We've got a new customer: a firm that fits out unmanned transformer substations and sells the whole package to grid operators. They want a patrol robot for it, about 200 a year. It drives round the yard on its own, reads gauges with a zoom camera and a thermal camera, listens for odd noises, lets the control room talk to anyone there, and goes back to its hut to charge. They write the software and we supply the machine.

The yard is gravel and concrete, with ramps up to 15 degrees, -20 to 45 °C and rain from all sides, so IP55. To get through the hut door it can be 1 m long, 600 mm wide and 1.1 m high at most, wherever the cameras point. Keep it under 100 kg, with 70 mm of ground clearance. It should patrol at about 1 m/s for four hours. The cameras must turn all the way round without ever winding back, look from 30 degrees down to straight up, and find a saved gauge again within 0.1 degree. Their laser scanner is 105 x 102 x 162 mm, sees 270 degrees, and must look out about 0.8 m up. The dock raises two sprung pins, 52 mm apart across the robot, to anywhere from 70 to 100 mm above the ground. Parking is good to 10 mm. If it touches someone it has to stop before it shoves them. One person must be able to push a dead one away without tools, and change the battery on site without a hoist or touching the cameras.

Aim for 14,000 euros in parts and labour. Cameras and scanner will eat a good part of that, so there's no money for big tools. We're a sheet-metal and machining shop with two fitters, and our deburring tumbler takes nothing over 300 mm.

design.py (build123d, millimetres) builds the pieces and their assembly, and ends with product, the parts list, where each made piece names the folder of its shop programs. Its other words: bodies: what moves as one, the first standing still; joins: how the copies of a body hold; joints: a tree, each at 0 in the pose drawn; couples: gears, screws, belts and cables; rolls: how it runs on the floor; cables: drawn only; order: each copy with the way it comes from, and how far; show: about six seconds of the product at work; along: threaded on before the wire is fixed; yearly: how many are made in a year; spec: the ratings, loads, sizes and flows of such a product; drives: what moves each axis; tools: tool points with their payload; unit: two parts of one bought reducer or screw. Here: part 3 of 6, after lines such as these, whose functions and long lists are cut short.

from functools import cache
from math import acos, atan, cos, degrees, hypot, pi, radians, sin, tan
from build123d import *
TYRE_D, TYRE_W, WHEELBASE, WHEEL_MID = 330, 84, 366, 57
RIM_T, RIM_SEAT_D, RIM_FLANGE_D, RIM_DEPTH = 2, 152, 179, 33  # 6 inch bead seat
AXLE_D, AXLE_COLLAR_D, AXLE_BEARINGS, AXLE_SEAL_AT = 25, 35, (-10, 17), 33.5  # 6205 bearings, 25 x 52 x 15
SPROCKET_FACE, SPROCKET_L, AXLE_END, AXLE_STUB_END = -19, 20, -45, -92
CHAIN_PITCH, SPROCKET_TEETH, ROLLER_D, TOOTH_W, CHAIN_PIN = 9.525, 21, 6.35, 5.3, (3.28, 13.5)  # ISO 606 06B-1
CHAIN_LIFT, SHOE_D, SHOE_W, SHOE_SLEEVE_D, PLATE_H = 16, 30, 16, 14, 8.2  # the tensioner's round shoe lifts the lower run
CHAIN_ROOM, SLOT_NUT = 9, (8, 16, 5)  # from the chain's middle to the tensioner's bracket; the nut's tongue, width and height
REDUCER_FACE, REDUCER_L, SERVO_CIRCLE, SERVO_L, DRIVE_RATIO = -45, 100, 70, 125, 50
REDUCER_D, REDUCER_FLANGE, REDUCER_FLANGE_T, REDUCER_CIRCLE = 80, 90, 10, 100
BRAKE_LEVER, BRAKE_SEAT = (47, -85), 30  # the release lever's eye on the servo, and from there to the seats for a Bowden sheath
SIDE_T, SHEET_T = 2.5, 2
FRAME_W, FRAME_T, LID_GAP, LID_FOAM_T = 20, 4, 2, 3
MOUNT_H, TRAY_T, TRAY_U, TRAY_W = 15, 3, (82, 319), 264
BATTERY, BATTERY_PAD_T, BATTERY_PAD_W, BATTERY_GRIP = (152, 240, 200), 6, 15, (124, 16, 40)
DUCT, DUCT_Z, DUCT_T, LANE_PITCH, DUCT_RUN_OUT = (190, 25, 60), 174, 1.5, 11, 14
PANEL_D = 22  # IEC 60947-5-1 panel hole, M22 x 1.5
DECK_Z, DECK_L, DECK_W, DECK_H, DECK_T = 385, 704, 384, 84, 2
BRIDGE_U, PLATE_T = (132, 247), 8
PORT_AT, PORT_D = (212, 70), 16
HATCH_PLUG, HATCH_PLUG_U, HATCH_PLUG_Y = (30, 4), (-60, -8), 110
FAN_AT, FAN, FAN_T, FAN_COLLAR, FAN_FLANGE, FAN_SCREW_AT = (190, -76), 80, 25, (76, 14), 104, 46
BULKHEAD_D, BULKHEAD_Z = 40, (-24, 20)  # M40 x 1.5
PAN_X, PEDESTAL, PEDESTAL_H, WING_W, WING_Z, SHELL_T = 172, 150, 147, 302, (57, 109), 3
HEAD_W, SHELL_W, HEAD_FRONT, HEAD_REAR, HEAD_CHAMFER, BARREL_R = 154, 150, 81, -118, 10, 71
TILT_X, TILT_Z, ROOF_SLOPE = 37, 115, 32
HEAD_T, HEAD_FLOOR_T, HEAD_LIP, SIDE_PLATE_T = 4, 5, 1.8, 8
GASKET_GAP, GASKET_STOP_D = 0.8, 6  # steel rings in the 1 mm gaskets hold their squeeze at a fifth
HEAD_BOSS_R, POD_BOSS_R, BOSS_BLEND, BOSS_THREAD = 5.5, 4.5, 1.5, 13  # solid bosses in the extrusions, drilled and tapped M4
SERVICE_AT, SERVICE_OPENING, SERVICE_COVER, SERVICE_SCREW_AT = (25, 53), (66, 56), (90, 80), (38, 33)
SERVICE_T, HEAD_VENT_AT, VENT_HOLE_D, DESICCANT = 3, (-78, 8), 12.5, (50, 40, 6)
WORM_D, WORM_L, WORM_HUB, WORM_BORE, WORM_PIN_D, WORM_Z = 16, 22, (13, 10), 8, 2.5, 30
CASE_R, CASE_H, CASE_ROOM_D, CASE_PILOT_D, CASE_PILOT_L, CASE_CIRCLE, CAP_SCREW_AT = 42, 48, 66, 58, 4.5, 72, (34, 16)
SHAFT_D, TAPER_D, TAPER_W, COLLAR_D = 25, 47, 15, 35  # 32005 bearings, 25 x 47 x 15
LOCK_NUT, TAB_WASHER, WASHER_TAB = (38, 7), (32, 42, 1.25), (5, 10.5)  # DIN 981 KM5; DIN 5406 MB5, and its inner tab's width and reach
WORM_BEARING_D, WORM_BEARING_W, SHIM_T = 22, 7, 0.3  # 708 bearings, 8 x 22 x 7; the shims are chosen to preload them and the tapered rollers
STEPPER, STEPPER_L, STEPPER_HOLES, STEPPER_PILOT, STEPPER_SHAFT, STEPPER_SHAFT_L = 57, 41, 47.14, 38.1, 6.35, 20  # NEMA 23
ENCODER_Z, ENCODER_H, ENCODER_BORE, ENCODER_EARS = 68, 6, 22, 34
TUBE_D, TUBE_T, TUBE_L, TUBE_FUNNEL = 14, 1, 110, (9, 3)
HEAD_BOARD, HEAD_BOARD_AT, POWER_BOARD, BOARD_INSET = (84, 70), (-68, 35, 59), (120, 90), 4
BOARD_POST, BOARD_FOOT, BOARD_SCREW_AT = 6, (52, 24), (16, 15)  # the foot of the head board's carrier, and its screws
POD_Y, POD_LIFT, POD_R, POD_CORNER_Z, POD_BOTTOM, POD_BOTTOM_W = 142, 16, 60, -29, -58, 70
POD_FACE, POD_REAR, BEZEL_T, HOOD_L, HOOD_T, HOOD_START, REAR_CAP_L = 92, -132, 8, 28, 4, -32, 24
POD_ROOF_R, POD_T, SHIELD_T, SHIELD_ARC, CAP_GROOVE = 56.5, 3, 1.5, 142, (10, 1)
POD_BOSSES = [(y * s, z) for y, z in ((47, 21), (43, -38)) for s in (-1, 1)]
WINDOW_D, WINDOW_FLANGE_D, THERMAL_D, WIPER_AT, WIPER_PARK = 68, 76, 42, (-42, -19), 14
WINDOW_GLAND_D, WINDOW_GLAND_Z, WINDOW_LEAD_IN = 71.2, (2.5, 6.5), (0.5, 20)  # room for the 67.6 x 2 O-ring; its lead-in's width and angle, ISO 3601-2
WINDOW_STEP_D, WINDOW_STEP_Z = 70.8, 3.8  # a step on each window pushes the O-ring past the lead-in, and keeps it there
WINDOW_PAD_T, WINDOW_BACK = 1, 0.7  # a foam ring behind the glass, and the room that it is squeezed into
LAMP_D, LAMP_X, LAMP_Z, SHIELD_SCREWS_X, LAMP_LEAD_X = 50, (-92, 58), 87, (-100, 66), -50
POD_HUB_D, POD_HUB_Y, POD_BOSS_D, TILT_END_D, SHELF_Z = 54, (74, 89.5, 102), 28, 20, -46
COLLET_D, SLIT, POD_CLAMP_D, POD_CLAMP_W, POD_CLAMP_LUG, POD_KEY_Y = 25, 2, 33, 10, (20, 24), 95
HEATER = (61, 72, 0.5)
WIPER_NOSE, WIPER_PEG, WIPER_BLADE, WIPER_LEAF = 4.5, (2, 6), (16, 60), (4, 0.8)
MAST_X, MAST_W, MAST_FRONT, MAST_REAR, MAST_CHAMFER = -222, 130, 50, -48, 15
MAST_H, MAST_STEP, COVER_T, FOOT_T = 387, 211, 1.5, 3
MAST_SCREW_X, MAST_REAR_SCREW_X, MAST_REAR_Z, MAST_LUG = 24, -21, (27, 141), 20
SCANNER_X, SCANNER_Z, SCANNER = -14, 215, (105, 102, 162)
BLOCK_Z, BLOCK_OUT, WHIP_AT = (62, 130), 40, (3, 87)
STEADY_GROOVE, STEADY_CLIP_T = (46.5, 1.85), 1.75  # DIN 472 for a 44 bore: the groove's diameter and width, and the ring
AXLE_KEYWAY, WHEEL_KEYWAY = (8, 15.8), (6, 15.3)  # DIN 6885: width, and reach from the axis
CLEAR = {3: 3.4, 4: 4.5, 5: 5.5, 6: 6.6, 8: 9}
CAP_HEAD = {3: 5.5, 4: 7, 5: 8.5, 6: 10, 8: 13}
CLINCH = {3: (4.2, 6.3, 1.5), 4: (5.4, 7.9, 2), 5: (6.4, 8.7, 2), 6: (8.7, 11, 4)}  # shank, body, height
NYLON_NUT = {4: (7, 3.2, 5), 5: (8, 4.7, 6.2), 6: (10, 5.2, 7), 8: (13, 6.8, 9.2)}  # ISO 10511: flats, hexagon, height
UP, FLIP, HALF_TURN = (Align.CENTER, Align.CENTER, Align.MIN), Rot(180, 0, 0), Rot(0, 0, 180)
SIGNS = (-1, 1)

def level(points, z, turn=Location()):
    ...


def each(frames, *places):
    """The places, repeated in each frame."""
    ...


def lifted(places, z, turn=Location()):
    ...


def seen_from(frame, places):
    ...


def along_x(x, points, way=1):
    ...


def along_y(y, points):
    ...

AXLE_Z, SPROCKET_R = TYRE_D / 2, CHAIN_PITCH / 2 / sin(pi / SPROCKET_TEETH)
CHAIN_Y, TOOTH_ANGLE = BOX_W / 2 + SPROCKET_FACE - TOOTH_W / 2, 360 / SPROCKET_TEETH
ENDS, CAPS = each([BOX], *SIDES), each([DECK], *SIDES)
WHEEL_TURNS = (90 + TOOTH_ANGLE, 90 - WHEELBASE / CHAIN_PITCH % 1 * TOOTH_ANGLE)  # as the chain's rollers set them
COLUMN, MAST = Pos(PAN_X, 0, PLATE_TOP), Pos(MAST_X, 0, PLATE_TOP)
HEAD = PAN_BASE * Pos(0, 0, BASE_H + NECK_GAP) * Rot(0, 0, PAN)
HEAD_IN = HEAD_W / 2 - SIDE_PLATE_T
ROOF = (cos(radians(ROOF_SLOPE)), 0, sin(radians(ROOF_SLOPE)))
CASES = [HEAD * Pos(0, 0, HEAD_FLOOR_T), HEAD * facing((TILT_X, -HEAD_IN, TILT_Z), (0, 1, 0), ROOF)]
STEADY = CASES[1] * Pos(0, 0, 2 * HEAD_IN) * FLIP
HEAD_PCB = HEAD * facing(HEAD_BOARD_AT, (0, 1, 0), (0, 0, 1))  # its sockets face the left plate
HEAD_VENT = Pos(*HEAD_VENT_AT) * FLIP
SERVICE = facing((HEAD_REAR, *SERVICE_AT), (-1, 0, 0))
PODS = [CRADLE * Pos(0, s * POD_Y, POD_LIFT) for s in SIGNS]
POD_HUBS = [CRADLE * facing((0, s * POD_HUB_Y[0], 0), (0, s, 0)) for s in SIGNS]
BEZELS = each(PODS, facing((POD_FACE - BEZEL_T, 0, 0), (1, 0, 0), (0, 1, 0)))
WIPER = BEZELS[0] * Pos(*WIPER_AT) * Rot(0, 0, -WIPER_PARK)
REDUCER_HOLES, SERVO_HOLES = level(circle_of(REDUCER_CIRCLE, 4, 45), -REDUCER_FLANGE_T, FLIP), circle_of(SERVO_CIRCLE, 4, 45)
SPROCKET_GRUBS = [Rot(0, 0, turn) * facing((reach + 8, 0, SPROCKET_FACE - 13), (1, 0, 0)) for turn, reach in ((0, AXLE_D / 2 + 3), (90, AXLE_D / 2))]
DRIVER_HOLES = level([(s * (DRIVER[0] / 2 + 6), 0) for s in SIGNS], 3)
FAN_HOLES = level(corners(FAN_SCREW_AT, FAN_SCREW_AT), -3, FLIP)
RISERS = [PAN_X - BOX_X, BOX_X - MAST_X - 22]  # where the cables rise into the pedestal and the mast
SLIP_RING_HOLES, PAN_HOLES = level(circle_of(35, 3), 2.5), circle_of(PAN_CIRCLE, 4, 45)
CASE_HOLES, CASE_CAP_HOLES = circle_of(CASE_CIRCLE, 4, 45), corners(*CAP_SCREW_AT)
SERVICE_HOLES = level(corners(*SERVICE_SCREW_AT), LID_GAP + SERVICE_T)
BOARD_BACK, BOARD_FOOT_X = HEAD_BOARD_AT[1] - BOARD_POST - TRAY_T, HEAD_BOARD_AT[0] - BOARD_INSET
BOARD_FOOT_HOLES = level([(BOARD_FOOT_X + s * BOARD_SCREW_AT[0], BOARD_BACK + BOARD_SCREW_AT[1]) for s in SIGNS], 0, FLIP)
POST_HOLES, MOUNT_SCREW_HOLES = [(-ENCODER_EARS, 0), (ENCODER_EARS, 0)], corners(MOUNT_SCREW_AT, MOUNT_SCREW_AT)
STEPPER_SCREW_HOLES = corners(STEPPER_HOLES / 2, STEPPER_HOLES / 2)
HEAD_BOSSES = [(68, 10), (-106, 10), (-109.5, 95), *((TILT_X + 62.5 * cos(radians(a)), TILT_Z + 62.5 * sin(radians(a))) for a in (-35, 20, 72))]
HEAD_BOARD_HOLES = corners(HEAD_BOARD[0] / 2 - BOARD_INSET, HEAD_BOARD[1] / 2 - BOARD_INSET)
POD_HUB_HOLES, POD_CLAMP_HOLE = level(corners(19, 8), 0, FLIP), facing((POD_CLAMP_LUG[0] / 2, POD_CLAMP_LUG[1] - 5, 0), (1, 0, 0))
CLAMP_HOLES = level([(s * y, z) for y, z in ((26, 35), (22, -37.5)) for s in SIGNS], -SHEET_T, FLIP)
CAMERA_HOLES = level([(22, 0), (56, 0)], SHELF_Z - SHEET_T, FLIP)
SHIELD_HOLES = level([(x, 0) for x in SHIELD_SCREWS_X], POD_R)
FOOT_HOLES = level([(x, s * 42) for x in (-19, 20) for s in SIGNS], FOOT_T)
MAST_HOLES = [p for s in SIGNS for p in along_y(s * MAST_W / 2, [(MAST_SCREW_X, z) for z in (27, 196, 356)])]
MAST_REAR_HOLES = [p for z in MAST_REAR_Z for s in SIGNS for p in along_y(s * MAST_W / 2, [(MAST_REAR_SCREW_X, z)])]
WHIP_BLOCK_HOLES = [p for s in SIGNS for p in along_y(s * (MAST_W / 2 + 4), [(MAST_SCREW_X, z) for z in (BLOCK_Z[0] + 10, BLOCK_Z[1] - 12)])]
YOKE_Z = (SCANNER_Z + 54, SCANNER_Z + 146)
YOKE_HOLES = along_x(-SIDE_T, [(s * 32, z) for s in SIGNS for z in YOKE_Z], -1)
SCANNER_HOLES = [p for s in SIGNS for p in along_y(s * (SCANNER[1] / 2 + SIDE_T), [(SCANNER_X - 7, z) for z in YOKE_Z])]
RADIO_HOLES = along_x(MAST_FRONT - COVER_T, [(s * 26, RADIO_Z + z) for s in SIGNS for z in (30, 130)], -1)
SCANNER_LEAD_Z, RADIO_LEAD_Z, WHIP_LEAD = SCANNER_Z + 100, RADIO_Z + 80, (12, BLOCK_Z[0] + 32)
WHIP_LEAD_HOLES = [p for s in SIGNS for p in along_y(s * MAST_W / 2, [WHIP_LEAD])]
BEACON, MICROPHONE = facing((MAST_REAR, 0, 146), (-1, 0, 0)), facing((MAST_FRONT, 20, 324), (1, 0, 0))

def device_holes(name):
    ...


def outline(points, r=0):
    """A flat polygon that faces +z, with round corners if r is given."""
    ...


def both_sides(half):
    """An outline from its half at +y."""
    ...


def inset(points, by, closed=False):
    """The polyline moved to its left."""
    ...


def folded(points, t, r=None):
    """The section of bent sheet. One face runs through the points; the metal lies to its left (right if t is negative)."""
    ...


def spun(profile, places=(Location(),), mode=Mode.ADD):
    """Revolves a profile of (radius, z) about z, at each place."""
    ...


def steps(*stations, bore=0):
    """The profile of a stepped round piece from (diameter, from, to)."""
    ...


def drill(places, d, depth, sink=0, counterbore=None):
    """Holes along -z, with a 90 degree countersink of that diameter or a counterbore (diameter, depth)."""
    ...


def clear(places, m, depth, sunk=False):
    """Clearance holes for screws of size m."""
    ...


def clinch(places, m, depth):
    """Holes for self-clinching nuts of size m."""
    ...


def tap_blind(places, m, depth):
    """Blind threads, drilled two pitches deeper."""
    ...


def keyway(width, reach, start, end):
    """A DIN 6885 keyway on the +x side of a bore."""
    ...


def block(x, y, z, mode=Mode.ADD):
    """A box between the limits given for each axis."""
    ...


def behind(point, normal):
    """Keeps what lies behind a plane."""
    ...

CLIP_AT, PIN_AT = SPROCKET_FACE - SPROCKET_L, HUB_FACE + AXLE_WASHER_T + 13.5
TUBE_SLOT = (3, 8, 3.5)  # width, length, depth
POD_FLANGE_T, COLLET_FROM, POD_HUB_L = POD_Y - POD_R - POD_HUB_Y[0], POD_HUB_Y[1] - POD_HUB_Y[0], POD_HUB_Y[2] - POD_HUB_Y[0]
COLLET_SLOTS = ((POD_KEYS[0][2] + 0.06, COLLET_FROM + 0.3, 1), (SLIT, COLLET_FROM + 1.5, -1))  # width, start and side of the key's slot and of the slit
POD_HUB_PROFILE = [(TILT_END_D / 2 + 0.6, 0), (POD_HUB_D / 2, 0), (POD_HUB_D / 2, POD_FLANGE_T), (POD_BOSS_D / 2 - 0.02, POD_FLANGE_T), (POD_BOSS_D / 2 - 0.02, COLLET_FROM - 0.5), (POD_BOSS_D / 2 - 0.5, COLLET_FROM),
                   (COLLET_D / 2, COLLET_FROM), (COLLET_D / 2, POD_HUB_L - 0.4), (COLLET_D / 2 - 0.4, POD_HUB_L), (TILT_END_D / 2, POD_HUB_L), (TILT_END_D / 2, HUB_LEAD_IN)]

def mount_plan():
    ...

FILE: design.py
def make_drive_tube():
    """Leads the slip ring's wires and their plugs up the pan shaft; the flared slot at its foot finds the rotor's pin."""
    (width, length, depth), (mouth, flare) = TUBE_SLOT, TUBE_FUNNEL
    with BuildPart() as tube:
        spun(steps((TUBE_D, -TUBE_L, 0), bore=TUBE_D - 2 * TUBE_T))
        with BuildSketch(Plane.YZ.offset(TUBE_D / 2)):
            with Locations((0, -TUBE_L)):
                SlotOverall(2 * length, width, rotation=90)
                add(outline([(-mouth / 2, 0), (mouth / 2, 0), (width / 2, flare), (-width / 2, flare)]))
        extrude(amount=-depth, mode=Mode.SUBTRACT)
    return tube.part


def make_tube_bridge():
    with BuildPart() as bridge:
        with BuildSketch():
            SlotCenterToCenter(2 * ENCODER_EARS, 10)
            Circle(TUBE_D / 2 + 4)
        extrude(amount=SHEET_T)
        drill([Pos(0, 0, SHEET_T)], TUBE_D + 0.1, SHEET_T)
        clear(level(POST_HOLES, SHEET_T), 3, SHEET_T)
    return bridge.part


# ---------------------------------------------------------------- head


@cache
def head_outline(wall=0, floor=0):
    """The head seen from the side: a box under a barrel, with a roof that falls to the rear."""
    r, front, rear, cut = BARREL_R - wall, HEAD_FRONT - wall, HEAD_REAR + wall, HEAD_CHAMFER + 0.4 * wall - floor
    crest = (TILT_X - r * ROOF[2], TILT_Z + r * ROOF[0])
    waist = (front, TILT_Z - (r ** 2 - (front - TILT_X) ** 2) ** 0.5)
    eave = (rear, crest[1] - (crest[0] - rear) * tan(radians(ROOF_SLOPE)))
    with BuildSketch() as shape:
        with BuildLine():
            Polyline(crest, eave, (rear, floor + cut), (rear + cut, floor), (front - cut, floor), (front, floor + cut), waist)
            ThreePointArc(waist, (TILT_X + r, TILT_Z), crest)
        make_face()
        fillet(shape.vertices().sort_by_distance((*eave, 0))[0], 12 - wall)
        fillet(shape.vertices().filter_by(lambda v: v.Y < 2 * HEAD_CHAMFER), 6 - wall)
    return shape.sketch


def plate_outline():
    return head_outline(HEAD_LIP + 0.3, HEAD_LIP + 0.3)


@cache
def head_section():
    """The bosses blend into the wall, so that the die's mandrel has no knife edge."""
    with BuildSketch() as room:
        add(head_outline(HEAD_T, HEAD_FLOOR_T))
        with Locations(*HEAD_BOSSES):
            Circle(HEAD_BOSS_R, mode=Mode.SUBTRACT)
        offset(amount=-BOSS_BLEND)
        offset(amount=BOSS_BLEND)
    with BuildSketch() as section:
        add(head_outline())
        add(room.sketch, mode=Mode.SUBTRACT)
    return section.sketch


def service_opening():
    with BuildSketch() as opening:
        RectangleRounded(*SERVICE_OPENING, 8)
    return opening.sketch


def make_head_shell():
    """An extrusion with one void and six solid bosses, and a rebate at each end for the side plate. It breathes through a vent in its floor."""
    seat = HEAD_IN - GASKET_GAP
    with BuildPart() as shell:
        extrude(Plane.XZ * head_section(), SHELL_W / 2, both=True)
        for s in SIGNS:
            extrude(Plane.XZ.offset(s * seat) * head_outline(HEAD_LIP, HEAD_LIP), s * 10, mode=Mode.SUBTRACT)
        drill([FLIP], CASE_PILOT_D, HEAD_FLOOR_T)
        clear(level(CASE_HOLES, 0, FLIP), 5, HEAD_FLOOR_T)
        tap_blind(along_y(seat, HEAD_BOSSES) + along_y(-seat, HEAD_BOSSES), 4, BOSS_THREAD)
        extrude(SERVICE * service_opening(), -HEAD_T, mode=Mode.SUBTRACT)
        drill(each([SERVICE], *SERVICE_HOLES), 4, LID_GAP + SERVICE_T + HEAD_T)
        clear(BOARD_FOOT_HOLES, 4, HEAD_FLOOR_T, sunk=True)
        drill([HEAD_VENT], VENT_HOLE_D, HEAD_FLOOR_T)
    return shell.part


def make_service_cover():
    """Carries the bag of desiccant, which is changed at each service."""
    with BuildPart() as cover:
        with BuildSketch(Plane.XY.offset(LID_GAP)):
            RectangleRounded(*SERVICE_COVER, 5)
        extrude(amount=SERVICE_T)
        clear(SERVICE_HOLES, 4, SERVICE_T)
    return cover.part


def make_service_gasket():
    """Closed-cell foam, squeezed by a third down to the spacers in its holes: 190 N in all, under which the cover bows 0.1 between its screws."""
    with BuildPart() as gasket:
        with BuildSketch():
            RectangleRounded(*SERVICE_COVER, 5)
            add(service_opening(), mode=Mode.SUBTRACT)
        extrude(amount=LID_FOAM_T)
        drill(SERVICE_HOLES, 9.2, LID_GAP + SERVICE_T)
    return gasket.part


def make_board_carrier():
    """Stands on the head's floor, and holds the board with all its sockets toward the open left side."""
    (x, _, z), (height, width), (length, reach) = HEAD_BOARD_AT, HEAD_BOARD, BOARD_FOOT
    with BuildPart() as carrier:
        with BuildSketch(Plane.XZ.offset(-BOARD_BACK)):
            with Locations((x, z)):
                RectangleRounded(width - 1, height, 4)
                RectangleRounded(width - 25, height - 28, 6, mode=Mode.SUBTRACT)
        extrude(amount=-TRAY_T)
        foot = folded([(BOARD_BACK, z - height / 2 + 2), (BOARD_BACK, HEAD_FLOOR_T), (BOARD_BACK + reach, HEAD_FLOOR_T)], TRAY_T)
        extrude(Plane.YZ.offset(BOARD_FOOT_X) * foot, length / 2, both=True)
        drill(seen_from(HEAD, each([HEAD_PCB], *level(HEAD_BOARD_HOLES, -BOARD_POST))), 3, TRAY_T)
        clinch(BOARD_FOOT_HOLES, 4, HEAD_FLOOR_T + TRAY_T)
    return carrier.part


def make_head_gasket():
    with BuildPart() as gasket:
        with BuildSketch():
            add(head_section())
            add(plate_outline(), mode=Mode.INTERSECT)
        extrude(amount=1)
        drill(level(HEAD_BOSSES, 1), GASKET_STOP_D, 1)
    return gasket.part


def make_side_plate(s):
    """Closes the head; the right one carries the tilt gear, the left one the steady bearing."""
    frame = HEAD.inverse() * (CASES[1] if s < 0 else STEADY)
    screws = each([frame], *level(CASE_HOLES, -SIDE_PLATE_T, FLIP))
    with BuildPart() as plate:
        extrude(Plane.XZ.offset(-s * HEAD_IN) * plate_outline(), -s * SIDE_PLATE_T)
        drill([frame], CASE_PILOT_D, SIDE_PLATE_T)
        clear(along_y(s * HEAD_W / 2, HEAD_BOSSES), 4, SIDE_PLATE_T, sunk=True)
        if s < 0:
            clear(screws, 5, SIDE_PLATE_T, sunk=True)
        else:
            drill(screws, 6.2, SIDE_PLATE_T)
    return plate.part


# ---------------------------------------------------------------- pods

POD_FRONT = POD_FACE - BEZEL_T - GASKET_GAP
HOOD_SLOPE = Vector(0, -HOOD_L, POD_R - HOOD_START).normalized()
WINDOW_SEAT_D, WINDOW_HOLE_D = WINDOW_FLANGE_D + 0.4, WINDOW_D + 0.3
WINDOW_CONE_L = WINDOW_LEAD_IN[0] / tan(radians(WINDOW_LEAD_IN[1]))
WINDOW_LAND_Z = WINDOW_GLAND_Z[0] + WINDOW_CONE_L
WINDOW_CONE = [(WINDOW_GLAND_D / 2 + WINDOW_LEAD_IN[0], WINDOW_GLAND_Z[0]), (WINDOW_GLAND_D / 2, WINDOW_LAND_Z)]
WINDOW_BORE = [(0, 0), (WINDOW_SEAT_D / 2, 0), (WINDOW_SEAT_D / 2, WINDOW_GLAND_Z[0]), *WINDOW_CONE, (WINDOW_GLAND_D / 2, WINDOW_GLAND_Z[1]), (WINDOW_HOLE_D / 2, WINDOW_GLAND_Z[1]), (WINDOW_HOLE_D / 2, BEZEL_T), (0, BEZEL_T)]
WINDOW_RIM = [(WINDOW_FLANGE_D / 2, 0), (WINDOW_FLANGE_D / 2, WINDOW_GLAND_Z[0]), (WINDOW_STEP_D / 2, WINDOW_GLAND_Z[0]), (WINDOW_STEP_D / 2, WINDOW_STEP_Z), (WINDOW_D / 2, WINDOW_STEP_Z),
              (WINDOW_D / 2, BEZEL_T - WINDOW_CONE_L), (WINDOW_D / 2 - WINDOW_LEAD_IN[0], BEZEL_T)]
THERMAL_RING_PROFILE = [(THERMAL_D / 2 + 2.1, 0), *WINDOW_RIM, (THERMAL_D / 2, BEZEL_T), (THERMAL_D / 2, BEZEL_T - 1.5), (THERMAL_D / 2 + 2.1, BEZEL_T - 1.5)]


@cache
def pod_outline(grow=0):
    """A round top on upright sides and a chamfered bottom."""
    side = inset([(0, POD_BOTTOM), (POD_BOTTOM_W / 2, POD_BOTTOM), (POD_R, POD_CORNER_Z), (POD_R, 0)], -grow)[1:]
    with BuildSketch() as shape:
        with BuildLine():
            Polyline(*((-y, z) for y, z in side[::-1]), *side)
            ThreePointArc(side[-1], (0, POD_R + grow), (-side[-1][0], 0))
        make_face()
        fillet(shape.vertices().filter_by(lambda v: v.Y < -1), 4 + grow if grow >= 0 else 6.5)
    return shape.sketch


@cache
def pod_section():
    """The roof steps in under the sun shield, which sits on a rib; the sides are thick for the hub's screws."""
    with BuildSketch() as room:
        add(pod_outline(-POD_T))
        add(Pos(0, POD_ROOF_R - POD_T - 100) * SlotOverall(200, 2 * (POD_ROOF_R - POD_T), rotation=90, mode=Mode.PRIVATE), mode=Mode.INTERSECT)
    with BuildSketch() as rib:
        Circle(POD_R - SHIELD_T)
        Rectangle(16, POD_R, align=(Align.CENTER, Align.MIN), mode=Mode.INTERSECT)
    with BuildSketch() as section:
        add(pod_outline())
        with Locations((0, 16)):
            Rectangle(3 * POD_R, POD_R, align=(Align.CENTER, Align.MIN), mode=Mode.SUBTRACT)
        Circle(POD_ROOF_R)
        add(rib.sketch)
        add(room.sketch, mode=Mode.SUBTRACT)
        with Locations(*POD_BOSSES):
            Circle(POD_BOSS_R)
        fillet(section.vertices().filter_by(lambda v: any(abs(hypot(v.X - y, v.Y - z) - POD_BOSS_R) < 0.001 < abs(v.Y - z) for y, z in POD_BOSSES)), BOSS_BLEND)
    return section.sketch


def make_pod_shell(s):
    hub = seen_from(PODS[s > 0], [POD_HUBS[s > 0]])
    with BuildPart() as shell:
        extrude(Plane.YZ.offset(POD_REAR) * pod_section(), POD_FRONT - POD_REAR)
        tap_blind(along_x(POD_FRONT, POD_BOSSES) + along_x(POD_REAR, POD_BOSSES, -1), 4, BOSS_THREAD)
        drill(lifted(hub, 0, FLIP), POD_BOSS_D, 17)
        drill(each(hub, *POD_HUB_HOLES), 4, 16)
        drill(SHIELD_HOLES, 4, 10)
        if s < 0:
            drill([Pos(LAMP_LEAD_X, 0, POD_R)], 7, 10)
    return shell.part


def make_pod_gasket():
    with BuildPart() as gasket:
        extrude(pod_section(), 1)
        drill(level(POD_BOSSES, 1), GASKET_STOP_D, 1)
    return gasket.part


def make_sun_shield(s):
    with BuildPart() as shield:
        with BuildSketch(Plane.XZ):
            with Locations(((POD_REAR + POD_FRONT) / 2, POD_R - SHIELD_T / 2)):
                Rectangle(POD_FRONT - POD_REAR - 1, SHIELD_T)
        revolve(axis=Axis.X, revolution_arc=SHIELD_ARC / 2)
        mirror(about=Plane.XZ)
        clear(lifted(SHIELD_HOLES, 1), 4, 4)
        if s < 0:
            drill([Pos(LAMP_LEAD_X, 0, POD_R + 1)], 7, 4)
    return shield.part

def make_bezel(wiper):
    """Front plate with its hood; its back is at z = 0."""
    with BuildPart() as bezel:
        extrude(Plane.XY.offset(BEZEL_T) * pod_outline(), HOOD_L)
        extrude(Plane.XY.offset(BEZEL_T) * pod_outline(-HOOD_T), HOOD_L, mode=Mode.SUBTRACT)
        behind((0, HOOD_START, BEZEL_T), HOOD_SLOPE)
        extrude(pod_outline(), BEZEL_T)
        spun(WINDOW_BORE, mode=Mode.SUBTRACT)
        clear(level(POD_BOSSES, BEZEL_T), 4, BEZEL_T)
        tap_blind(lifted(CLAMP_HOLES, -SHEET_T), 3, 4.8)
        if wiper:
            drill([Pos(*WIPER_AT, BEZEL_T)], 8.1, BEZEL_T)
            spun([(0, 0), (1.05, 0), (1.05, 3), (0, 3.6)], [BEZELS[0].inverse() * WIPER * Pos(0, -WIPER_PEG[1])], Mode.SUBTRACT)  # clocks the wiper's motor
    return bezel.part


def rear_cap_room():
    with BuildSketch() as room:
        add(pod_outline(-5))
        with Locations(*POD_BOSSES):
            Circle(7.5, mode=Mode.SUBTRACT)
        fillet(room.vertices().filter_by(lambda v: min(hypot(v.X - y, v.Y - z) for y, z in POD_BOSSES) < 7.6 and abs(v.Y - POD_BOSSES[0][1]) > 0.01), 4.5)
    return room.sketch


def make_rear_cap():
    with BuildPart() as cap:
        extrude(pod_outline(2), REAR_CAP_L)
        fillet(cap.edges().group_by(Axis.Z)[-1], 5)
        with BuildSketch(Plane.XY.offset(CAP_GROOVE[0])):
            add(pod_outline(3))
            add(pod_outline(2 - CAP_GROOVE[1]), mode=Mode.SUBTRACT)
        extrude(amount=CAP_GROOVE[1], mode=Mode.SUBTRACT)
        extrude(rear_cap_room(), REAR_CAP_L - 3, mode=Mode.SUBTRACT)
        drill(level(POD_BOSSES, REAR_CAP_L), CLEAR[4], REAR_CAP_L, counterbore=(8, REAR_CAP_L - 8))
    return cap.part


def make_pod_hub():
    """Its bore is unbroken where it passes the pod's wall, and seals on the shaft's O-ring. Inside the pod it ends in a collet, which a slit and the key's slot open."""
    with BuildPart() as hub:
        spun(POD_HUB_PROFILE)
        for width, start, side in COLLET_SLOTS:
            with BuildSketch(Plane.YZ):
                with Locations((0, POD_HUB_L)):
                    SlotOverall(2 * (POD_HUB_L - start), width, rotation=90)
            extrude(amount=side * COLLET_D, mode=Mode.SUBTRACT)
        clear(POD_HUB_HOLES, 4, 8, sunk=True)
    return hub.part


def pod_clamp_plan():
    width, top = POD_CLAMP_LUG
    with BuildSketch() as plan:
        Circle(POD_CLAMP_D / 2)
        Rectangle(width, top, align=(Align.CENTER, Align.MIN))
        fillet(plan.vertices().filter_by(lambda v: 1 < v.Y < top - 1), 4.5)
    return plan.sketch


def make_pod_clamp():
    """Squeezes the hub's collet on to the tilt shaft, and keeps the key in; its screw points along the pod, and is driven from the open front."""
    width, top = POD_CLAMP_LUG
    with BuildPart() as clamp:
        extrude(pod_clamp_plan(), POD_CLAMP_W / 2, both=True)
        drill([Pos(0, 0, POD_CLAMP_W / 2)], COLLET_D + 0.02, POD_CLAMP_W)
        drill([POD_CLAMP_HOLE], 5, width, counterbore=(CLEAR[5], width / 2))
        block((-SLIT / 2, SLIT / 2), (0, top), (-POD_CLAMP_W, POD_CLAMP_W), Mode.SUBTRACT)
    return clamp.part


def make_thermal_ring():
    with BuildPart() as ring:
        spun(THERMAL_RING_PROFILE)
    return ring.part


def make_window_pad():
    """Closed-cell foam between the glass and the camera's bracket: it keeps the glass on its seat, and the screws' force off it."""
    with BuildPart() as pad:
        spun(steps((WINDOW_FLANGE_D, 0, WINDOW_PAD_T), bore=HEATER[0]))
    return pad.part


def make_camera_bracket():
    """Holds the window from behind and leads the heater's warmth into it, and carries the camera on its shelf."""
    bend = SHELF_Z + SHEET_T
    with BuildPart() as bracket:
        with BuildSketch():
            add(outline([(-28, bend), (28, bend), (28, -30), (40, -8), (40, 16), (30, 42), (-30, 42), (-40, 16), (-40, 0), (-37.5, -6), (-28, -28)]))
            Circle(WINDOW_D / 2 - 4, mode=Mode.SUBTRACT)
        extrude(amount=-SHEET_T)
        extrude(Plane.YZ * folded([(bend + 2, 0), (SHELF_Z - SHEET_T, 0), (SHELF_Z - SHEET_T, -74)], SHEET_T), 28, both=True)
        clear(CLAMP_HOLES, 3, SHEET_T)
        clear(seen_from(BEZELS[0], each(PODS[:1], *CAMERA_HOLES)), 4, SHEET_T)
    return bracket.part


# ---------------------------------------------------------------- mast

MAST_IN, FOOT_X = MAST_W / 2 - COVER_T, (-32, 33)


def mast_plan(start, end):
    y, step = MAST_W / 2, MAST_CHAMFER if end > start else -MAST_CHAMFER
    points = [(start, -y), (end - step, -y), (end, MAST_CHAMFER - y), (end, y - MAST_CHAMFER), (end - step, y), (start, y)]
    return points if end > start else points[::-1]


def make_mast_foot():
    """Its ears take the rear cover's lower screws; the spine is welded on."""
    with BuildPart() as foot:
        block(FOOT_X, (2 * FOOT_T - MAST_IN, MAST_IN - 2 * FOOT_T), (0, FOOT_T))
        block((-2, FOOT_X[1]), (-MAST_IN, MAST_IN), (0, FOOT_T))
        extrude(Plane.YZ.offset(FOOT_X[0]) * folded([(-MAST_IN, 38), (-MAST_IN, 0), (MAST_IN, 0), (MAST_IN, 38)], FOOT_T), 24)
        drill(seen_from(MAST, [CAPS[1] * Pos(RISERS[1], 0, DECK_H + PLATE_T + FOOT_T)]), 30, FOOT_T)
        clear(FOOT_HOLES, 5, FOOT_T)
        clinch(MAST_REAR_HOLES[:2], 4, 6)
    return foot.part


def make_mast_spine():
    with BuildPart() as spine:
        section = folded([(FOOT_X[1], MAST_IN), (0, MAST_IN), (0, -MAST_IN), (FOOT_X[1], -MAST_IN)], SHEET_T)
        extrude(Plane.XY.offset(FOOT_T) * section, MAST_H - FOOT_T - 4)
        with BuildSketch(Plane.YZ):
            with Locations((0, 125)):
                RectangleRounded(80, 140, 15)
            with Locations((0, SCANNER_LEAD_Z)):
                Circle(12)
        extrude(amount=SHEET_T, mode=Mode.SUBTRACT)
        clinch(MAST_HOLES + WHIP_BLOCK_HOLES, 4, 9)
        clinch(YOKE_HOLES, 4, 6)
        drill(WHIP_LEAD_HOLES, 7, 5)
    return spine.part


def make_mast_lug():
    """Welded to the spine's back, for an upper screw of the rear cover."""
    with BuildPart() as lug:
        extrude(folded([(0, MAST_IN - MAST_LUG), (0, MAST_IN), (FOOT_X[0], MAST_IN)], SHEET_T), MAST_LUG / 2, both=True)
        clinch(along_y(MAST_IN, [(MAST_REAR_SCREW_X, 0)]), 4, SHEET_T)
    return lug.part


def make_mast_front():
    with BuildPart() as cover:
        extrude(folded(mast_plan(0, MAST_FRONT), COVER_T), MAST_H - COVER_T)
        clear(MAST_HOLES + WHIP_BLOCK_HOLES, 4, 6)
        clear(RADIO_HOLES, 4, COVER_T)
        drill(along_x(MAST_FRONT, [(0, RADIO_LEAD_Z)]), 30, COVER_T)
        drill([MICROPHONE], 12.3, COVER_T)
        drill(WHIP_LEAD_HOLES, 7, COVER_T)
    return cover.part


def make_mast_rear():
    with BuildPart() as cover:
        extrude(folded(mast_plan(-0.6, MAST_REAR), COVER_T), MAST_STEP - COVER_T)
        clear(MAST_REAR_HOLES, 4, COVER_T)
        drill([BEACON], PANEL_D + 0.3, COVER_T)
    return cover.part


def make_mast_cap(front):
    with BuildPart() as cap:
        extrude(outline(mast_plan(0, MAST_FRONT) if front else mast_plan(-0.6, MAST_REAR)), -COVER_T)
    return cap.part


def make_scanner_yoke():
    """Two pairs of ears grip the scanner's sides."""
    y, reach = SCANNER[1] / 2 + SIDE_T, SCANNER_X - 15
    with BuildPart() as yoke:
        block((-SIDE_T, 0), (2 * SIDE_T - y, y - 2 * SIDE_T), (YOKE_Z[0] - 12, YOKE_Z[1] + 12))
        for z in YOKE_Z:
            extrude(Plane.XY.offset(z) * folded([(reach, -y), (0, -y), (0, y), (reach, y)], SIDE_T), 12, both=True)
        clear(YOKE_HOLES, 4, SIDE_T)
        clear(SCANNER_HOLES, 5, SIDE_T)
        drill(along_x(0, [(0, SCANNER_LEAD_Z)]), 24, SIDE_T)
    return yoke.part


def make_antenna_block(s):
    (low, top), wall, out = BLOCK_Z, MAST_W / 2, MAST_W / 2 + BLOCK_OUT
    with BuildPart() as piece:
        block((-13, 19), (s * wall, s * (out - 3)), (low, top - SHELL_T))
        chamfer(piece.edges().filter_by(Axis.Z).group_by(Axis.Y)[-1 if s > 0 else 0], 6)
        block((-13, 32), (s * wall, s * (wall + 4)), (low, top - SHELL_T))
        extrude(Plane.XY.offset(top) * outline([(-18, s * wall), (32, s * wall), (32, s * (wall + 8)), (20, s * out), (-18, s * out)], 2), -SHELL_T)
        block((-9, 15), (s * wall, s * (out - 7.5)), (low + SHELL_T, top - SHELL_T), Mode.SUBTRACT)
        clear(WHIP_BLOCK_HOLES, 4, 4)
        drill(lifted(WHIP_LEAD_HOLES, 2.5), 9, 2.5)  # room for the grommet
        drill([Pos(WHIP_AT[0], s * WHIP_AT[1], top)], 12.4, SHELL_T)
    return piece.part


def make_board(size, holes):
    with BuildPart() as board:
        with BuildSketch():
            RectangleRounded(*size, 2)
            with Locations(*holes):
                Circle(1.6, mode=Mode.SUBTRACT)
        extrude(amount=1.6)
    return board.part


# ---------------------------------------------------------------- standard parts


@cache
def make_screw(name):
    """ISO 4762 cap, ISO 7380 button, ISO 10642 countersunk or ISO 4026 set screw."""
    kind, size = name.split(" M")
    d, length = map(int, size.split("x"))
    heads = {
        "ISO4762": ([(d / 2, 0), (CAP_HEAD[d] / 2, 0), (CAP_HEAD[d] / 2, 0.9 * d), (0.45 * CAP_HEAD[d], d)], d, 0.8 * d),
        "ISO7380": ([(d / 2, 0), (0.95 * d, 0), (0.95 * d, 0.1 * d), (0.75 * d, 0.38 * d), (0.4 * d, 0.55 * d)], 0.55 * d, 0.62 * d),
        "ISO10642": ([(d / 2, -0.62 * d), (1.12 * d, 0)], 0, 0.62 * d),
        "ISO4026": ([(d / 2, 0)], 0, 0.5 * d),
    }
    head, top, socket = heads[kind]
    with BuildPart() as screw:
        spun([(0, -length), (0.39 * d, -length), (d / 2, 0.12 * d - length), *head, (0, top)])
        with BuildSketch(Plane.XY.offset(top)):
            RegularPolygon(socket / 2, 6, major_radius=False)
        extrude(amount=-0.4 * d, mode=Mode.SUBTRACT)
    return screw.part


@cache
def make_ring(bore, outside, height, start=0):
    """A washer, bush, seal or bearing ring."""
    with BuildPart() as ring:
        spun(steps((outside, start, start + height), bore=bore))
    return ring.part


@cache
def make_nut(d, flats, height, slots=0):
    """A hexagon nut; with slots, a castle nut."""
    with BuildPart() as nut:
        with BuildSketch():
            RegularPolygon(flats / 2, 6, major_radius=False)
        extrude(amount=height - slots)
        edge = 0.06 * flats
        spun([(0, 0), (flats / 2, 0), (0.6 * flats, edge), (0.6 * flats, height - slots - edge), (flats / 2, height - slots), (0, height - slots)], mode=Mode.INTERSECT)
        if slots:
            spun(steps((flats - 1.5, height - slots, height)))
            with Locations(*[Pos(0, 0, height - slots) * Rot(0, 0, 60 * k) for k in range(3)]):
                Box(2 * flats, 3.5, slots, align=UP, mode=Mode.SUBTRACT)
        drill([Pos(0, 0, height)], d, height)
    return nut.part


@cache
def make_nylon_nut(d):
    flats, hexagon, height = NYLON_NUT[d]
    with BuildPart() as nut:
        add(make_nut(d, flats, hexagon))
        spun([(d / 2, hexagon), (0.47 * flats, hexagon), (0.4 * flats, height), (d / 2, height)])
    return nut.part


@cache
def make_hexagon_bolt(d, flats, head, length):
    with BuildPart() as bolt:
        add(make_nut(d, flats, head))
        spun([(0, -length), (0.39 * d, -length), (d / 2, 0.12 * d - length), (d / 2, head), (0, head)])
    return bolt.part


@cache
def make_stud(d, length):
    """Self-clinching, its head flush with the sheet's far face."""
    with BuildPart() as stud:
        spun([(0, 0), (d / 2, 0), (d / 2, length - 0.12 * d), (0.39 * d, length), (0, length)])
    return stud.part


@cache
def make_lock_nut(d, outside, height):
    """DIN 981 slotted round nut."""
    with BuildPart() as nut:
        spun([(d / 2, 0), (outside / 2 - 3, 0), (outside / 2, 1.5), (outside / 2, height), (d / 2, height)])
        with PolarLocations(outside / 2, 4, 45):
            Box(4, 5, height, align=UP, mode=Mode.SUBTRACT)
    return nut.part


@cache
def make_tab_washer():
    """DIN 5406: its inner tab lies in the shaft's slot, and one of the outer ones is bent into a slot of the nut."""
    (flat, outside, t), (width, reach) = TAB_WASHER, WASHER_TAB
    rise, bent = (outside - flat) / 2 * tan(radians(25)), LOCK_NUT[0] / 2 - 1.8
    with BuildPart() as washer:
        spun([(SHAFT_D / 2, 0), (flat / 2, 0), (outside / 2, rise), (outside / 2, rise + t), (flat / 2, t), (SHAFT_D / 2, t)])
        with PolarLocations(outside / 2, 13, 45 + 180 / 13):
            Box(outside - flat - 0.4, 4, rise + t, align=UP, mode=Mode.SUBTRACT)
        block((reach, flat / 2), (-width / 2, width / 2), (0, t))
        with PolarLocations(outside / 2, 1, 45):
            Box(outside - flat - 0.4, width + 2, rise + t, align=UP, mode=Mode.SUBTRACT)
        extrude(Rot(0, 0, 45) * (Plane.XZ * outline([(flat / 2 - 1, 0), (bent + t, 0), (bent + t, 5), (bent, 5), (bent, t), (flat / 2 - 1, t)])), 2, both=True)
    return washer.part


@cache
def make_clinch_nut(d):
    shank, body, height = CLINCH[d]
    with BuildPart() as nut:
        spun(steps((shank, -0.9, 0), (body, 0, height), bore=d))
    return nut.part


@cache
def make_standoff(length):
    """Hexagon spacer, M3 stud below and M3 thread above."""
    with BuildPart() as post:
        with BuildSketch():
            RegularPolygon(2.75, 6, major_radius=False)
        extrude(amount=length)
        spun(steps((3, -4, 0)))
        drill([Pos(0, 0, length)], 3, min(length - 0.6, 7))
    return post.part


@cache
def make_key(radius, z, width, length, depth, square=False):
    """DIN 6885 parallel key in its seat: form A, or form B between the seat's round ends."""
    with BuildPart() as key:
        with BuildSketch(Plane.YZ.offset(radius - depth)):
            with Locations((0, z)):
                Rectangle(width, length - width) if square else SlotOverall(length, width, rotation=90)
        extrude(amount=min(width, 7))
    return key.part


@cache
def make_slot_nut():
    """Its tongue slides in the tensioner's slot."""
    tongue, width, height = SLOT_NUT
    with BuildPart() as nut:
        Box(width, width, height, align=UP)
        block((-tongue / 2, tongue / 2), (-width / 2, width / 2), (-2, 0))
        drill([Pos(0, 0, height)], 6, height + 2)
    return nut.part


@cache
def make_circlip():
    with BuildPart() as clip:
        with BuildSketch():
            with Locations((0.6, 0)):
                Circle(14.6)
            with Locations((-14, 0)):
                RectangleRounded(6, 11, 2)
            Circle(11.95, mode=Mode.SUBTRACT)
            with Locations((-14, 0)):
                Rectangle(10, 2, mode=Mode.SUBTRACT)
        extrude(amount=-1.2)
    return clip.part


def make_steady_circlip():
    """DIN 472, as it lies in its groove."""
    r = STEADY_GROOVE[0] / 2
    with BuildPart() as clip:
        with BuildSketch():
            Circle(r)
            with Locations((0.8, 0)):
                Circle(r - 3.4, mode=Mode.SUBTRACT)
            with PolarLocations(r - 3.2, 2, -20, 80):
                Circle(2.8)
                Circle(1.25, mode=Mode.SUBTRACT)
            add(outline(both_sides([(0, 0), (r, r * tan(radians(15)))])), mode=Mode.SUBTRACT)
        extrude(amount=STEADY_CLIP_T)
    return clip.part


@cache
def make_split_pin():
    """Two legs from one eye, opened round the castle nut."""
    with BuildPart() as pin:
        with BuildSketch(Plane.XZ):
            for s in SIGNS:
                add(outline([(s * x, z) for x, z in ((0.05, 11), (1.25, 11), (1.25, -10), (6, -10.3), (6, -11.5), (0.05, -11.2))]))
            with Locations((0, 13)):
                Circle(2.9)
                Circle(1.7, mode=Mode.SUBTRACT)
        extrude(amount=0.8, both=True)
    return pin.part


@cache
def make_o_ring(bore, cord):
    with BuildPart() as ring:
        Torus((bore + cord) / 2, cord / 2)
    return ring.part


@cache
def make_taper_ring(cone):
    """32005 bearing: the cone with its rollers and its cage, which stands proud of the small face; its back is at z = 0. Or the cup."""
    with BuildPart() as ring:
        spun([(12.5, 0), (17.5, 0), (17.5, 1.5), (21.4, 3.5), (19, 14), (18.4, 16.5), (16.5, 16.5), (16.5, 14), (15.5, 14), (15.5, 15), (12.5, 15)] if cone else [(21.5, 3.5), (23.5, 3.5), (23.5, 15), (18.9, 15)])
    return ring.part


@cache
def make_angular_ring(inner):
    """708 bearing: the inner ring with its balls, its back at z = 0, or the outer ring, whose high shoulder bears on them."""
    bore, outside, width = WORM_BORE / 2, WORM_BEARING_D / 2, WORM_BEARING_W
    with BuildPart() as ring:
        spun([(bore, 0), (6, 0), (6, 1.5), (9.5, 1.5), (8, 5.5), (6, 5.5), (6, width), (bore, width)] if inner else [(9.53, 0), (outside, 0), (outside, width), (8.03, width), (8.03, 5.5), (9.53, 1.5)])
    return ring.part


@cache
def make_grommet(hole, wall, *leads, lip=2.5, thick=2):
    """Seals round each of its leads: (x, y, diameter)."""
    with BuildPart() as grommet:
        spun(steps((hole + 2 * lip, -wall - thick, -wall), (hole, -wall, 0), (hole + 2 * lip, 0, thick)))
        for x, y, d in leads:
            drill([Pos(x, y, thick)], d, wall + 2 * thick)
    return grommet.part


def make_earth_lug():
    """Crimped ring terminal for M5."""
    with BuildPart() as lug:
        spun(steps((10, 0, 0.8)))
        block((0, 10), (-2, 2), (0, 0.8))
        spun(steps((4.6, 0, 8)), along_x(8, [(0, 2.4)]))
        drill([Pos(0, 0, 0.8)], 5.3, 0.8)
    return lug.part


@cache
def make_blanking_plug():
    with BuildPart() as plug:
        spun([(0, -5), (PORT_D / 2, -5), (PORT_D / 2 + 0.5, -DECK_T), (PORT_D / 2, -DECK_T), (PORT_D / 2, 0), (PORT_D / 2 + 1, 0), (PORT_D / 2, 0.8), (0, 1)])
    return plug.part


def make_hatch_plug():
    """Its flat head seals on the hatch, and its barb snaps behind the sheet."""
    (d, height), r = HATCH_PLUG, PANEL_D / 2
    with BuildPart() as plug:
        spun([(0, -6), (r - 0.5, -6), (r + 0.5, -DECK_T), (r, -DECK_T), (r, 0), (d / 2, 0), (d / 2, height), (0, height)])
        fillet(plug.edges().group_by(Axis.Z)[-1], 1)
    return plug.part


# ---------------------------------------------------------------- bought units


@cache
def make_tyre():
    seat, crown, half = RIM_SEAT_D / 2, TYRE_D / 2, TYRE_W / 2
    bead = [(seat - 2.3, 0), (seat - 1.5, 6), (seat - 0.2, RIM_DEPTH - 10), (seat + 1.2, RIM_DEPTH - 6.6), (seat + 4, RIM_DEPTH - 5), (RIM_FLANGE_D / 2, RIM_DEPTH - 2)]
    wall = [bead[-1], (100, half - 5), (122, half), (142, half - 4), (155, half - 12.5), (162.5, 16), (crown, 0)]
    with BuildSketch() as section:
        with BuildLine() as line:
            Polyline(*bead)
            side = Spline(*wall, tangents=((1, 0.8), (0, -1)))
            mirror(line.line, about=Plane.XZ)
        make_face()
        with Locations((121, 0)):
            Ellipse(38, half - 5.5, mode=Mode.SUBTRACT)
            Rectangle(60, 40, mode=Mode.SUBTRACT)
        with Locations(*[((side @ t).X, s * (side @ t).Y) for t in (0.6, 0.7, 0.81, 0.935) for s in SIGNS]):
            Circle(1.6, mode=Mode.SUBTRACT)
        with Locations(*[((side @ 0.5).X, s * (side @ 0.5).Y) for s in SIGNS]):
            Circle(0.8)
    with BuildPart() as tyre:
        revolve(Plane.XZ * section.sketch, Axis.Z)
    return tyre.part


@cache
def make_valve():
    """Bent, so that its mouth faces outward between two wheel nuts."""
    with BuildPart() as valve:
        with BuildLine() as stem:
            FilletPolyline((0, 0, 0), (0, 0, 8), (0, -15, 8), radius=5)
        with BuildSketch() as section:
            Circle(3.8)
        sweep(section.sketch, stem.line)
        spun(steps((11.5, -5, 0)))
    return valve.part


@cache
def make_sprocket():
    with BuildPart() as sprocket:
        with BuildSketch(Plane.XY.offset(SPROCKET_FACE)):
            Circle(34)
            with PolarLocations(SPROCKET_R, SPROCKET_TEETH):
                Circle(ROLLER_D / 2 + 0.1, mode=Mode.SUBTRACT)
                add(outline([(-1.2, -3.03), (2.6, -4.5), (2.6, 4.5), (-1.2, 3.03)]), mode=Mode.SUBTRACT)
        extrude(amount=-TOOTH_W)
        spun(steps((48, CLIP_AT, SPROCKET_FACE)))
        drill([Pos(0, 0, SPROCKET_FACE)], AXLE_D, SPROCKET_L)
        keyway(*AXLE_KEYWAY, CLIP_AT, SPROCKET_FACE)
        drill(lifted(SPROCKET_GRUBS, 4), 6, 13)
    return sprocket.part


def chain_rollers():
    """Roller centres round the loop, seen from outside: top run, rear sprocket, lower run over the shoe, front sprocket."""
    x, top = WHEELBASE / 2, int(WHEELBASE / CHAIN_PITCH)
    arc = lambda centre, start, count: [(centre + SPROCKET_R * cos(radians(start + k * TOOTH_ANGLE)), SPROCKET_R * sin(radians(start + k * TOOTH_ANGLE))) for k in range(count)]
    rear, front = arc(-x, WHEEL_TURNS[1] + TOOTH_ANGLE, 11), arc(x, 90 - 11 * TOOTH_ANGLE, 11)
    (a, low_a), (b, low_b), high = rear[-1], front[0], CHAIN_LIFT - SPROCKET_R + 0.3
    run = [a + (b - a) * k / 38 for k in range(1, 38)]
    lower = [(u, high + (low_a - high) * u / a if u < 0 else high + (low_b - high) * u / b) for u in run]
    return [*((x - k * CHAIN_PITCH, SPROCKET_R) for k in range(top + 1)), *rear, *lower, *front]


@cache
def make_chain():
    """The connecting link's clip goes inboard."""
    rollers, inside = chain_rollers(), TOOTH_W / 2 + 0.2
    with BuildPart() as chain:
        with BuildSketch() as band:
            add(outline(inset(rollers, -PLATE_H / 2, True)))
            add(outline(inset(rollers, PLATE_H / 2, True)), mode=Mode.SUBTRACT)
        for s in SIGNS:
            extrude(Plane.XY.offset(s * inside) * band.sketch, s * 2.6)
        with BuildSketch():
            with Locations(*rollers):
                Circle(ROLLER_D / 2)
        extrude(amount=inside, both=True)
        with BuildSketch():
            with Locations(*rollers):
                Circle(CHAIN_PIN[0] / 2)
        extrude(amount=CHAIN_PIN[1] / 2, both=True)
    return chain.part


@cache
def make_reducer_case():
    """80 mm planetary reducer with a square output flange, its face at z = 0, and an adapter for a 60 mm servo."""
    half = REDUCER_FLANGE / 2
    with BuildPart() as case:
        spun(steps((REDUCER_D, 22 - REDUCER_L, 3)))
        block((-half, half), (-half, half), (-REDUCER_FLANGE_T, 0))
        block((-31, 31), (-31, 31), (-REDUCER_L, 22 - REDUCER_L))
        spun(steps((50, -REDUCER_L, 3 - REDUCER_L), (30.2, 3 - REDUCER_L, -66), (44.2, -66, -14), (40.2, -14, 3)), mode=Mode.SUBTRACT)
        clear(REDUCER_HOLES, 6, REDUCER_FLANGE_T)
        drill(level(SERVO_HOLES, -REDUCER_L, FLIP), 5, 12)
    return case.part


@cache
def make_reducer_output():
    with BuildPart() as output:
        spun(steps((44, -51.9, -14.1), (40, -14.1, 2)))
        drill([Pos(0, 0, 2)], AXLE_D, 51, sink=AXLE_D + 1)
        keyway(*AXLE_KEYWAY, -49, 2)
    return output.part


@cache
def make_reducer_input():
    """Sun gear with its keyed hub."""
    with BuildPart() as sun:
        spun(steps((30, 5 - REDUCER_L, -65.9), (44, -65.9, -52)))
        drill([Pos(0, 0, 5 - REDUCER_L) * FLIP], 14, 25.1)
        keyway(5, 9.3, 5 - REDUCER_L, 30 - REDUCER_L)
    return sun.part


SERVO_PLUGS = [(0, 42, -40), (0, 42, 14 - SERVO_L)]


@cache
def make_servo_case():
    """60 mm flange, 50 pilot, 70 bolt circle; brake and encoder behind. The brake's release lever works either way, and has a seat for a Bowden sheath on each side."""
    eye, station = BRAKE_LEVER
    with BuildPart() as case:
        block((-30, 30), (-30, 30), (-8, 0))
        extrude(Plane.XY.offset(-8) * outline(both_sides([(30, 10), (10, 30), (-10, 30), (-30, 10)])), 30 - SERVO_L)
        spun(steps((56, -SERVO_L, 22 - SERVO_L), (50, 22 - SERVO_L, 3)))
        for _, top, z in SERVO_PLUGS:
            block((-8, 8), (20, top), (z - 9, z + 9))
        block((-3, 3), (28, eye + 4), (station - 3, station + 3))
        block((-BRAKE_SEAT, BRAKE_SEAT), (30, 33), (station - 5, station + 5))
        for s in SIGNS:
            block((s * (BRAKE_SEAT - 3), s * BRAKE_SEAT), (33, eye + 5), (station - 5, station + 5))
        drill(along_x(BRAKE_SEAT, [BRAKE_LEVER]), 2, 2 * BRAKE_SEAT)
        drill([Pos(0, 0, 3)], 14.2, 60)
        clear(level(SERVO_HOLES, 0), 5, 8)
    return case.part


@cache
def make_servo_shaft():
    with BuildPart() as shaft:
        spun(steps((14, -56.9, 30)))
        add(make_key(7, 18, 5, 20, 3))
    return shaft.part


STEPPER_PLUG = (STEPPER / 2 + 5, 0, 8 - STEPPER_L)


@cache
def make_stepper_case():
    half, waist = STEPPER / 2, STEPPER_HOLES / 2 - 5
    with BuildPart() as case:
        extrude(mount_plan(), -5)
        extrude(outline(both_sides([(half, waist), (waist, waist), (waist, half), (-waist, half), (-waist, waist), (-half, waist)])), -STEPPER_L)
        spun(steps((STEPPER_PILOT - 0.05, 0, 1.6)))
        block((half, STEPPER_PLUG[0]), (-8, 8), (STEPPER_PLUG[2] - 4, STEPPER_PLUG[2] + 4))
        drill([Pos(0, 0, 1.6)], STEPPER_SHAFT + 0.15, 36)
        drill(level(STEPPER_SCREW_HOLES, 0), 5, 5)
    return case.part


@cache
def make_stepper_shaft():
    with BuildPart() as shaft:
        spun(steps((STEPPER_SHAFT, -34.3, STEPPER_SHAFT_L)))
        block((-4, -2.6), (-4, 4), (4, STEPPER_SHAFT_L), Mode.SUBTRACT)
    return shaft.part


@cache
def make_encoder_body():
    with BuildPart() as body:
        with BuildSketch():
            Circle(21)
            SlotCenterToCenter(2 * ENCODER_EARS, 9)
            with Locations((0, 22)):
                Rectangle(12, 8)
            Circle(15.1, mode=Mode.SUBTRACT)
        extrude(amount=ENCODER_H)
        clear(level(POST_HOLES, ENCODER_H), 3, ENCODER_H)
    return body.part


@cache
def make_slip_ring_body():
    with BuildPart() as body:
        spun(steps((44, 0, 2.5), (22, 2.5, 22)))
        drill([Pos(0, 0, 22)], 7.9, 18)
        clear(SLIP_RING_HOLES, 3, 2.5)
    return body.part


@cache
def make_slip_ring_rotor():
    with BuildPart() as rotor:
        spun(steps((7.8, 4.1, 31)))
        spun(steps((2.5, 0, TUBE_D / 2)), along_x(0, [(0, 28)]))  # drive pin
    return rotor.part


def socket_of(size, count, k):
    """The top of the k-th plug on a unit's lid; they stand in two rows where one is too short."""
    length, _, height = size
    rows = 1 if length / count >= 10 else 2
    return ((k // rows + 0.5) * rows / count - 0.5) * length, 15 * (k % rows - (rows - 1) / 2), height + 8


@cache
def make_unit(size, count, holes=None):
    """A boxed electric unit on a flange, with keyed plugs; the large ones have cooling fins."""
    length, width, height = size
    with BuildPart() as unit:
        Box(length, width, height, align=UP)
        fillet(unit.edges().filter_by(Axis.Z), 2)
        Box(length + 24, width, 3, align=UP)
        for k in range(count):
            x, y, top = socket_of(size, count, k)
            block((x - 4.5, x + 4.5), (y - 6, y + 6), (height, top))
        for y in range(14, int(width / 2) - 4, 7) if width > 70 else ():
            for s in SIGNS:
                block((-length / 2, length / 2), (s * y, s * (y + 3.5)), (height - 6, height), Mode.SUBTRACT)
        clear(device_holes(holes) if holes else DRIVER_HOLES, 4, 3)
    return unit.part


BATTERY_POSTS = [(-45, y, BATTERY[2] + 14) for y in (-48, 34, 58, 82, -72)]  # plus, two docking contacts, charging socket, minus


def make_battery():
    with BuildPart() as pack:
        Box(*BATTERY, align=UP)
        fillet(pack.edges(), 5)
        for x, y, top in BATTERY_POSTS:
            block((x - 16, x + 16), (y - 8, y + 8), (BATTERY[2], top))
        length, width, height = BATTERY_GRIP
        with BuildSketch(*(Plane.XZ.offset(s * (BATTERY[1] / 2 - 15)) for s in SIGNS)):  # two carrying handles, in line with its centre
            with Locations((0, BATTERY[2])):
                RectangleRounded(length, 2 * height, 16)
                RectangleRounded(length - 20, 2 * height - 16, 8, mode=Mode.SUBTRACT)
        extrude(amount=width / 2, both=True)
    return pack.part


@cache
def make_duct():
    """Wiring duct with its cover on; its back lies on the side wall, at y = 0."""
    length, width, height = DUCT
    with BuildPart() as duct:
        block((-length / 2, length / 2), (0, width), (0, height))
        block((-length / 2, length / 2), (DUCT_T, width - DUCT_T), (DUCT_T, height - DUCT_T), Mode.SUBTRACT)
    return duct.part

@cache
def make_air_filter(fan):
    """Its flange seals under the lid, and its collar stands through it and holds the mat; the inlet's has a fan below."""
    collar, height = FAN_COLLAR
    with BuildPart() as unit:
        with BuildSketch():
            RectangleRounded(FAN_FLANGE, FAN_FLANGE, 6)
        extrude(amount=-3)
        spun(steps((collar, 0, height)))
        if fan:
            block((-FAN / 2, FAN / 2), (-FAN / 2, FAN / 2), (-3 - FAN_T, -3))
        drill([Pos(0, 0, height - 2)], collar - 4, height + FAN_T + 1)
        with BuildSketch(Plane.XY.offset(height)):
            with GridLocations(7, 0, 10, 1):
                Rectangle(5, collar)
            Circle(collar / 2 - 3, mode=Mode.INTERSECT)
        extrude(amount=-2, mode=Mode.SUBTRACT)
        if fan:  # the motor, on the spokes of its finger guard
            spun(steps((32, -3 - FAN_T, -6)))
            with Locations(*(Pos(0, 0, -3 - FAN_T) * Rot(0, 0, 15 * k) for k in range(12))):
                Box(collar, 1.5, 2, align=UP)
        clear(FAN_HOLES, 4, 3)
    return unit.part


@cache
def make_bulkhead():
    """Socket through the lid, with the box's plug locked on below."""
    low, top = BULKHEAD_Z
    with BuildPart() as connector:
        spun(steps((BULKHEAD_D - 4, low, -12), (BULKHEAD_D, -12, 0), (BULKHEAD_D + 10, 0, 4), (BULKHEAD_D - 4, 4, top)))
    return connector.part


@cache
def make_rubber_mount():
    with BuildPart() as mount:
        spun(steps((5, -6, 0), (15, 0, MOUNT_H)))
        drill([Pos(0, 0, MOUNT_H)], 5, 7)
    return mount.part
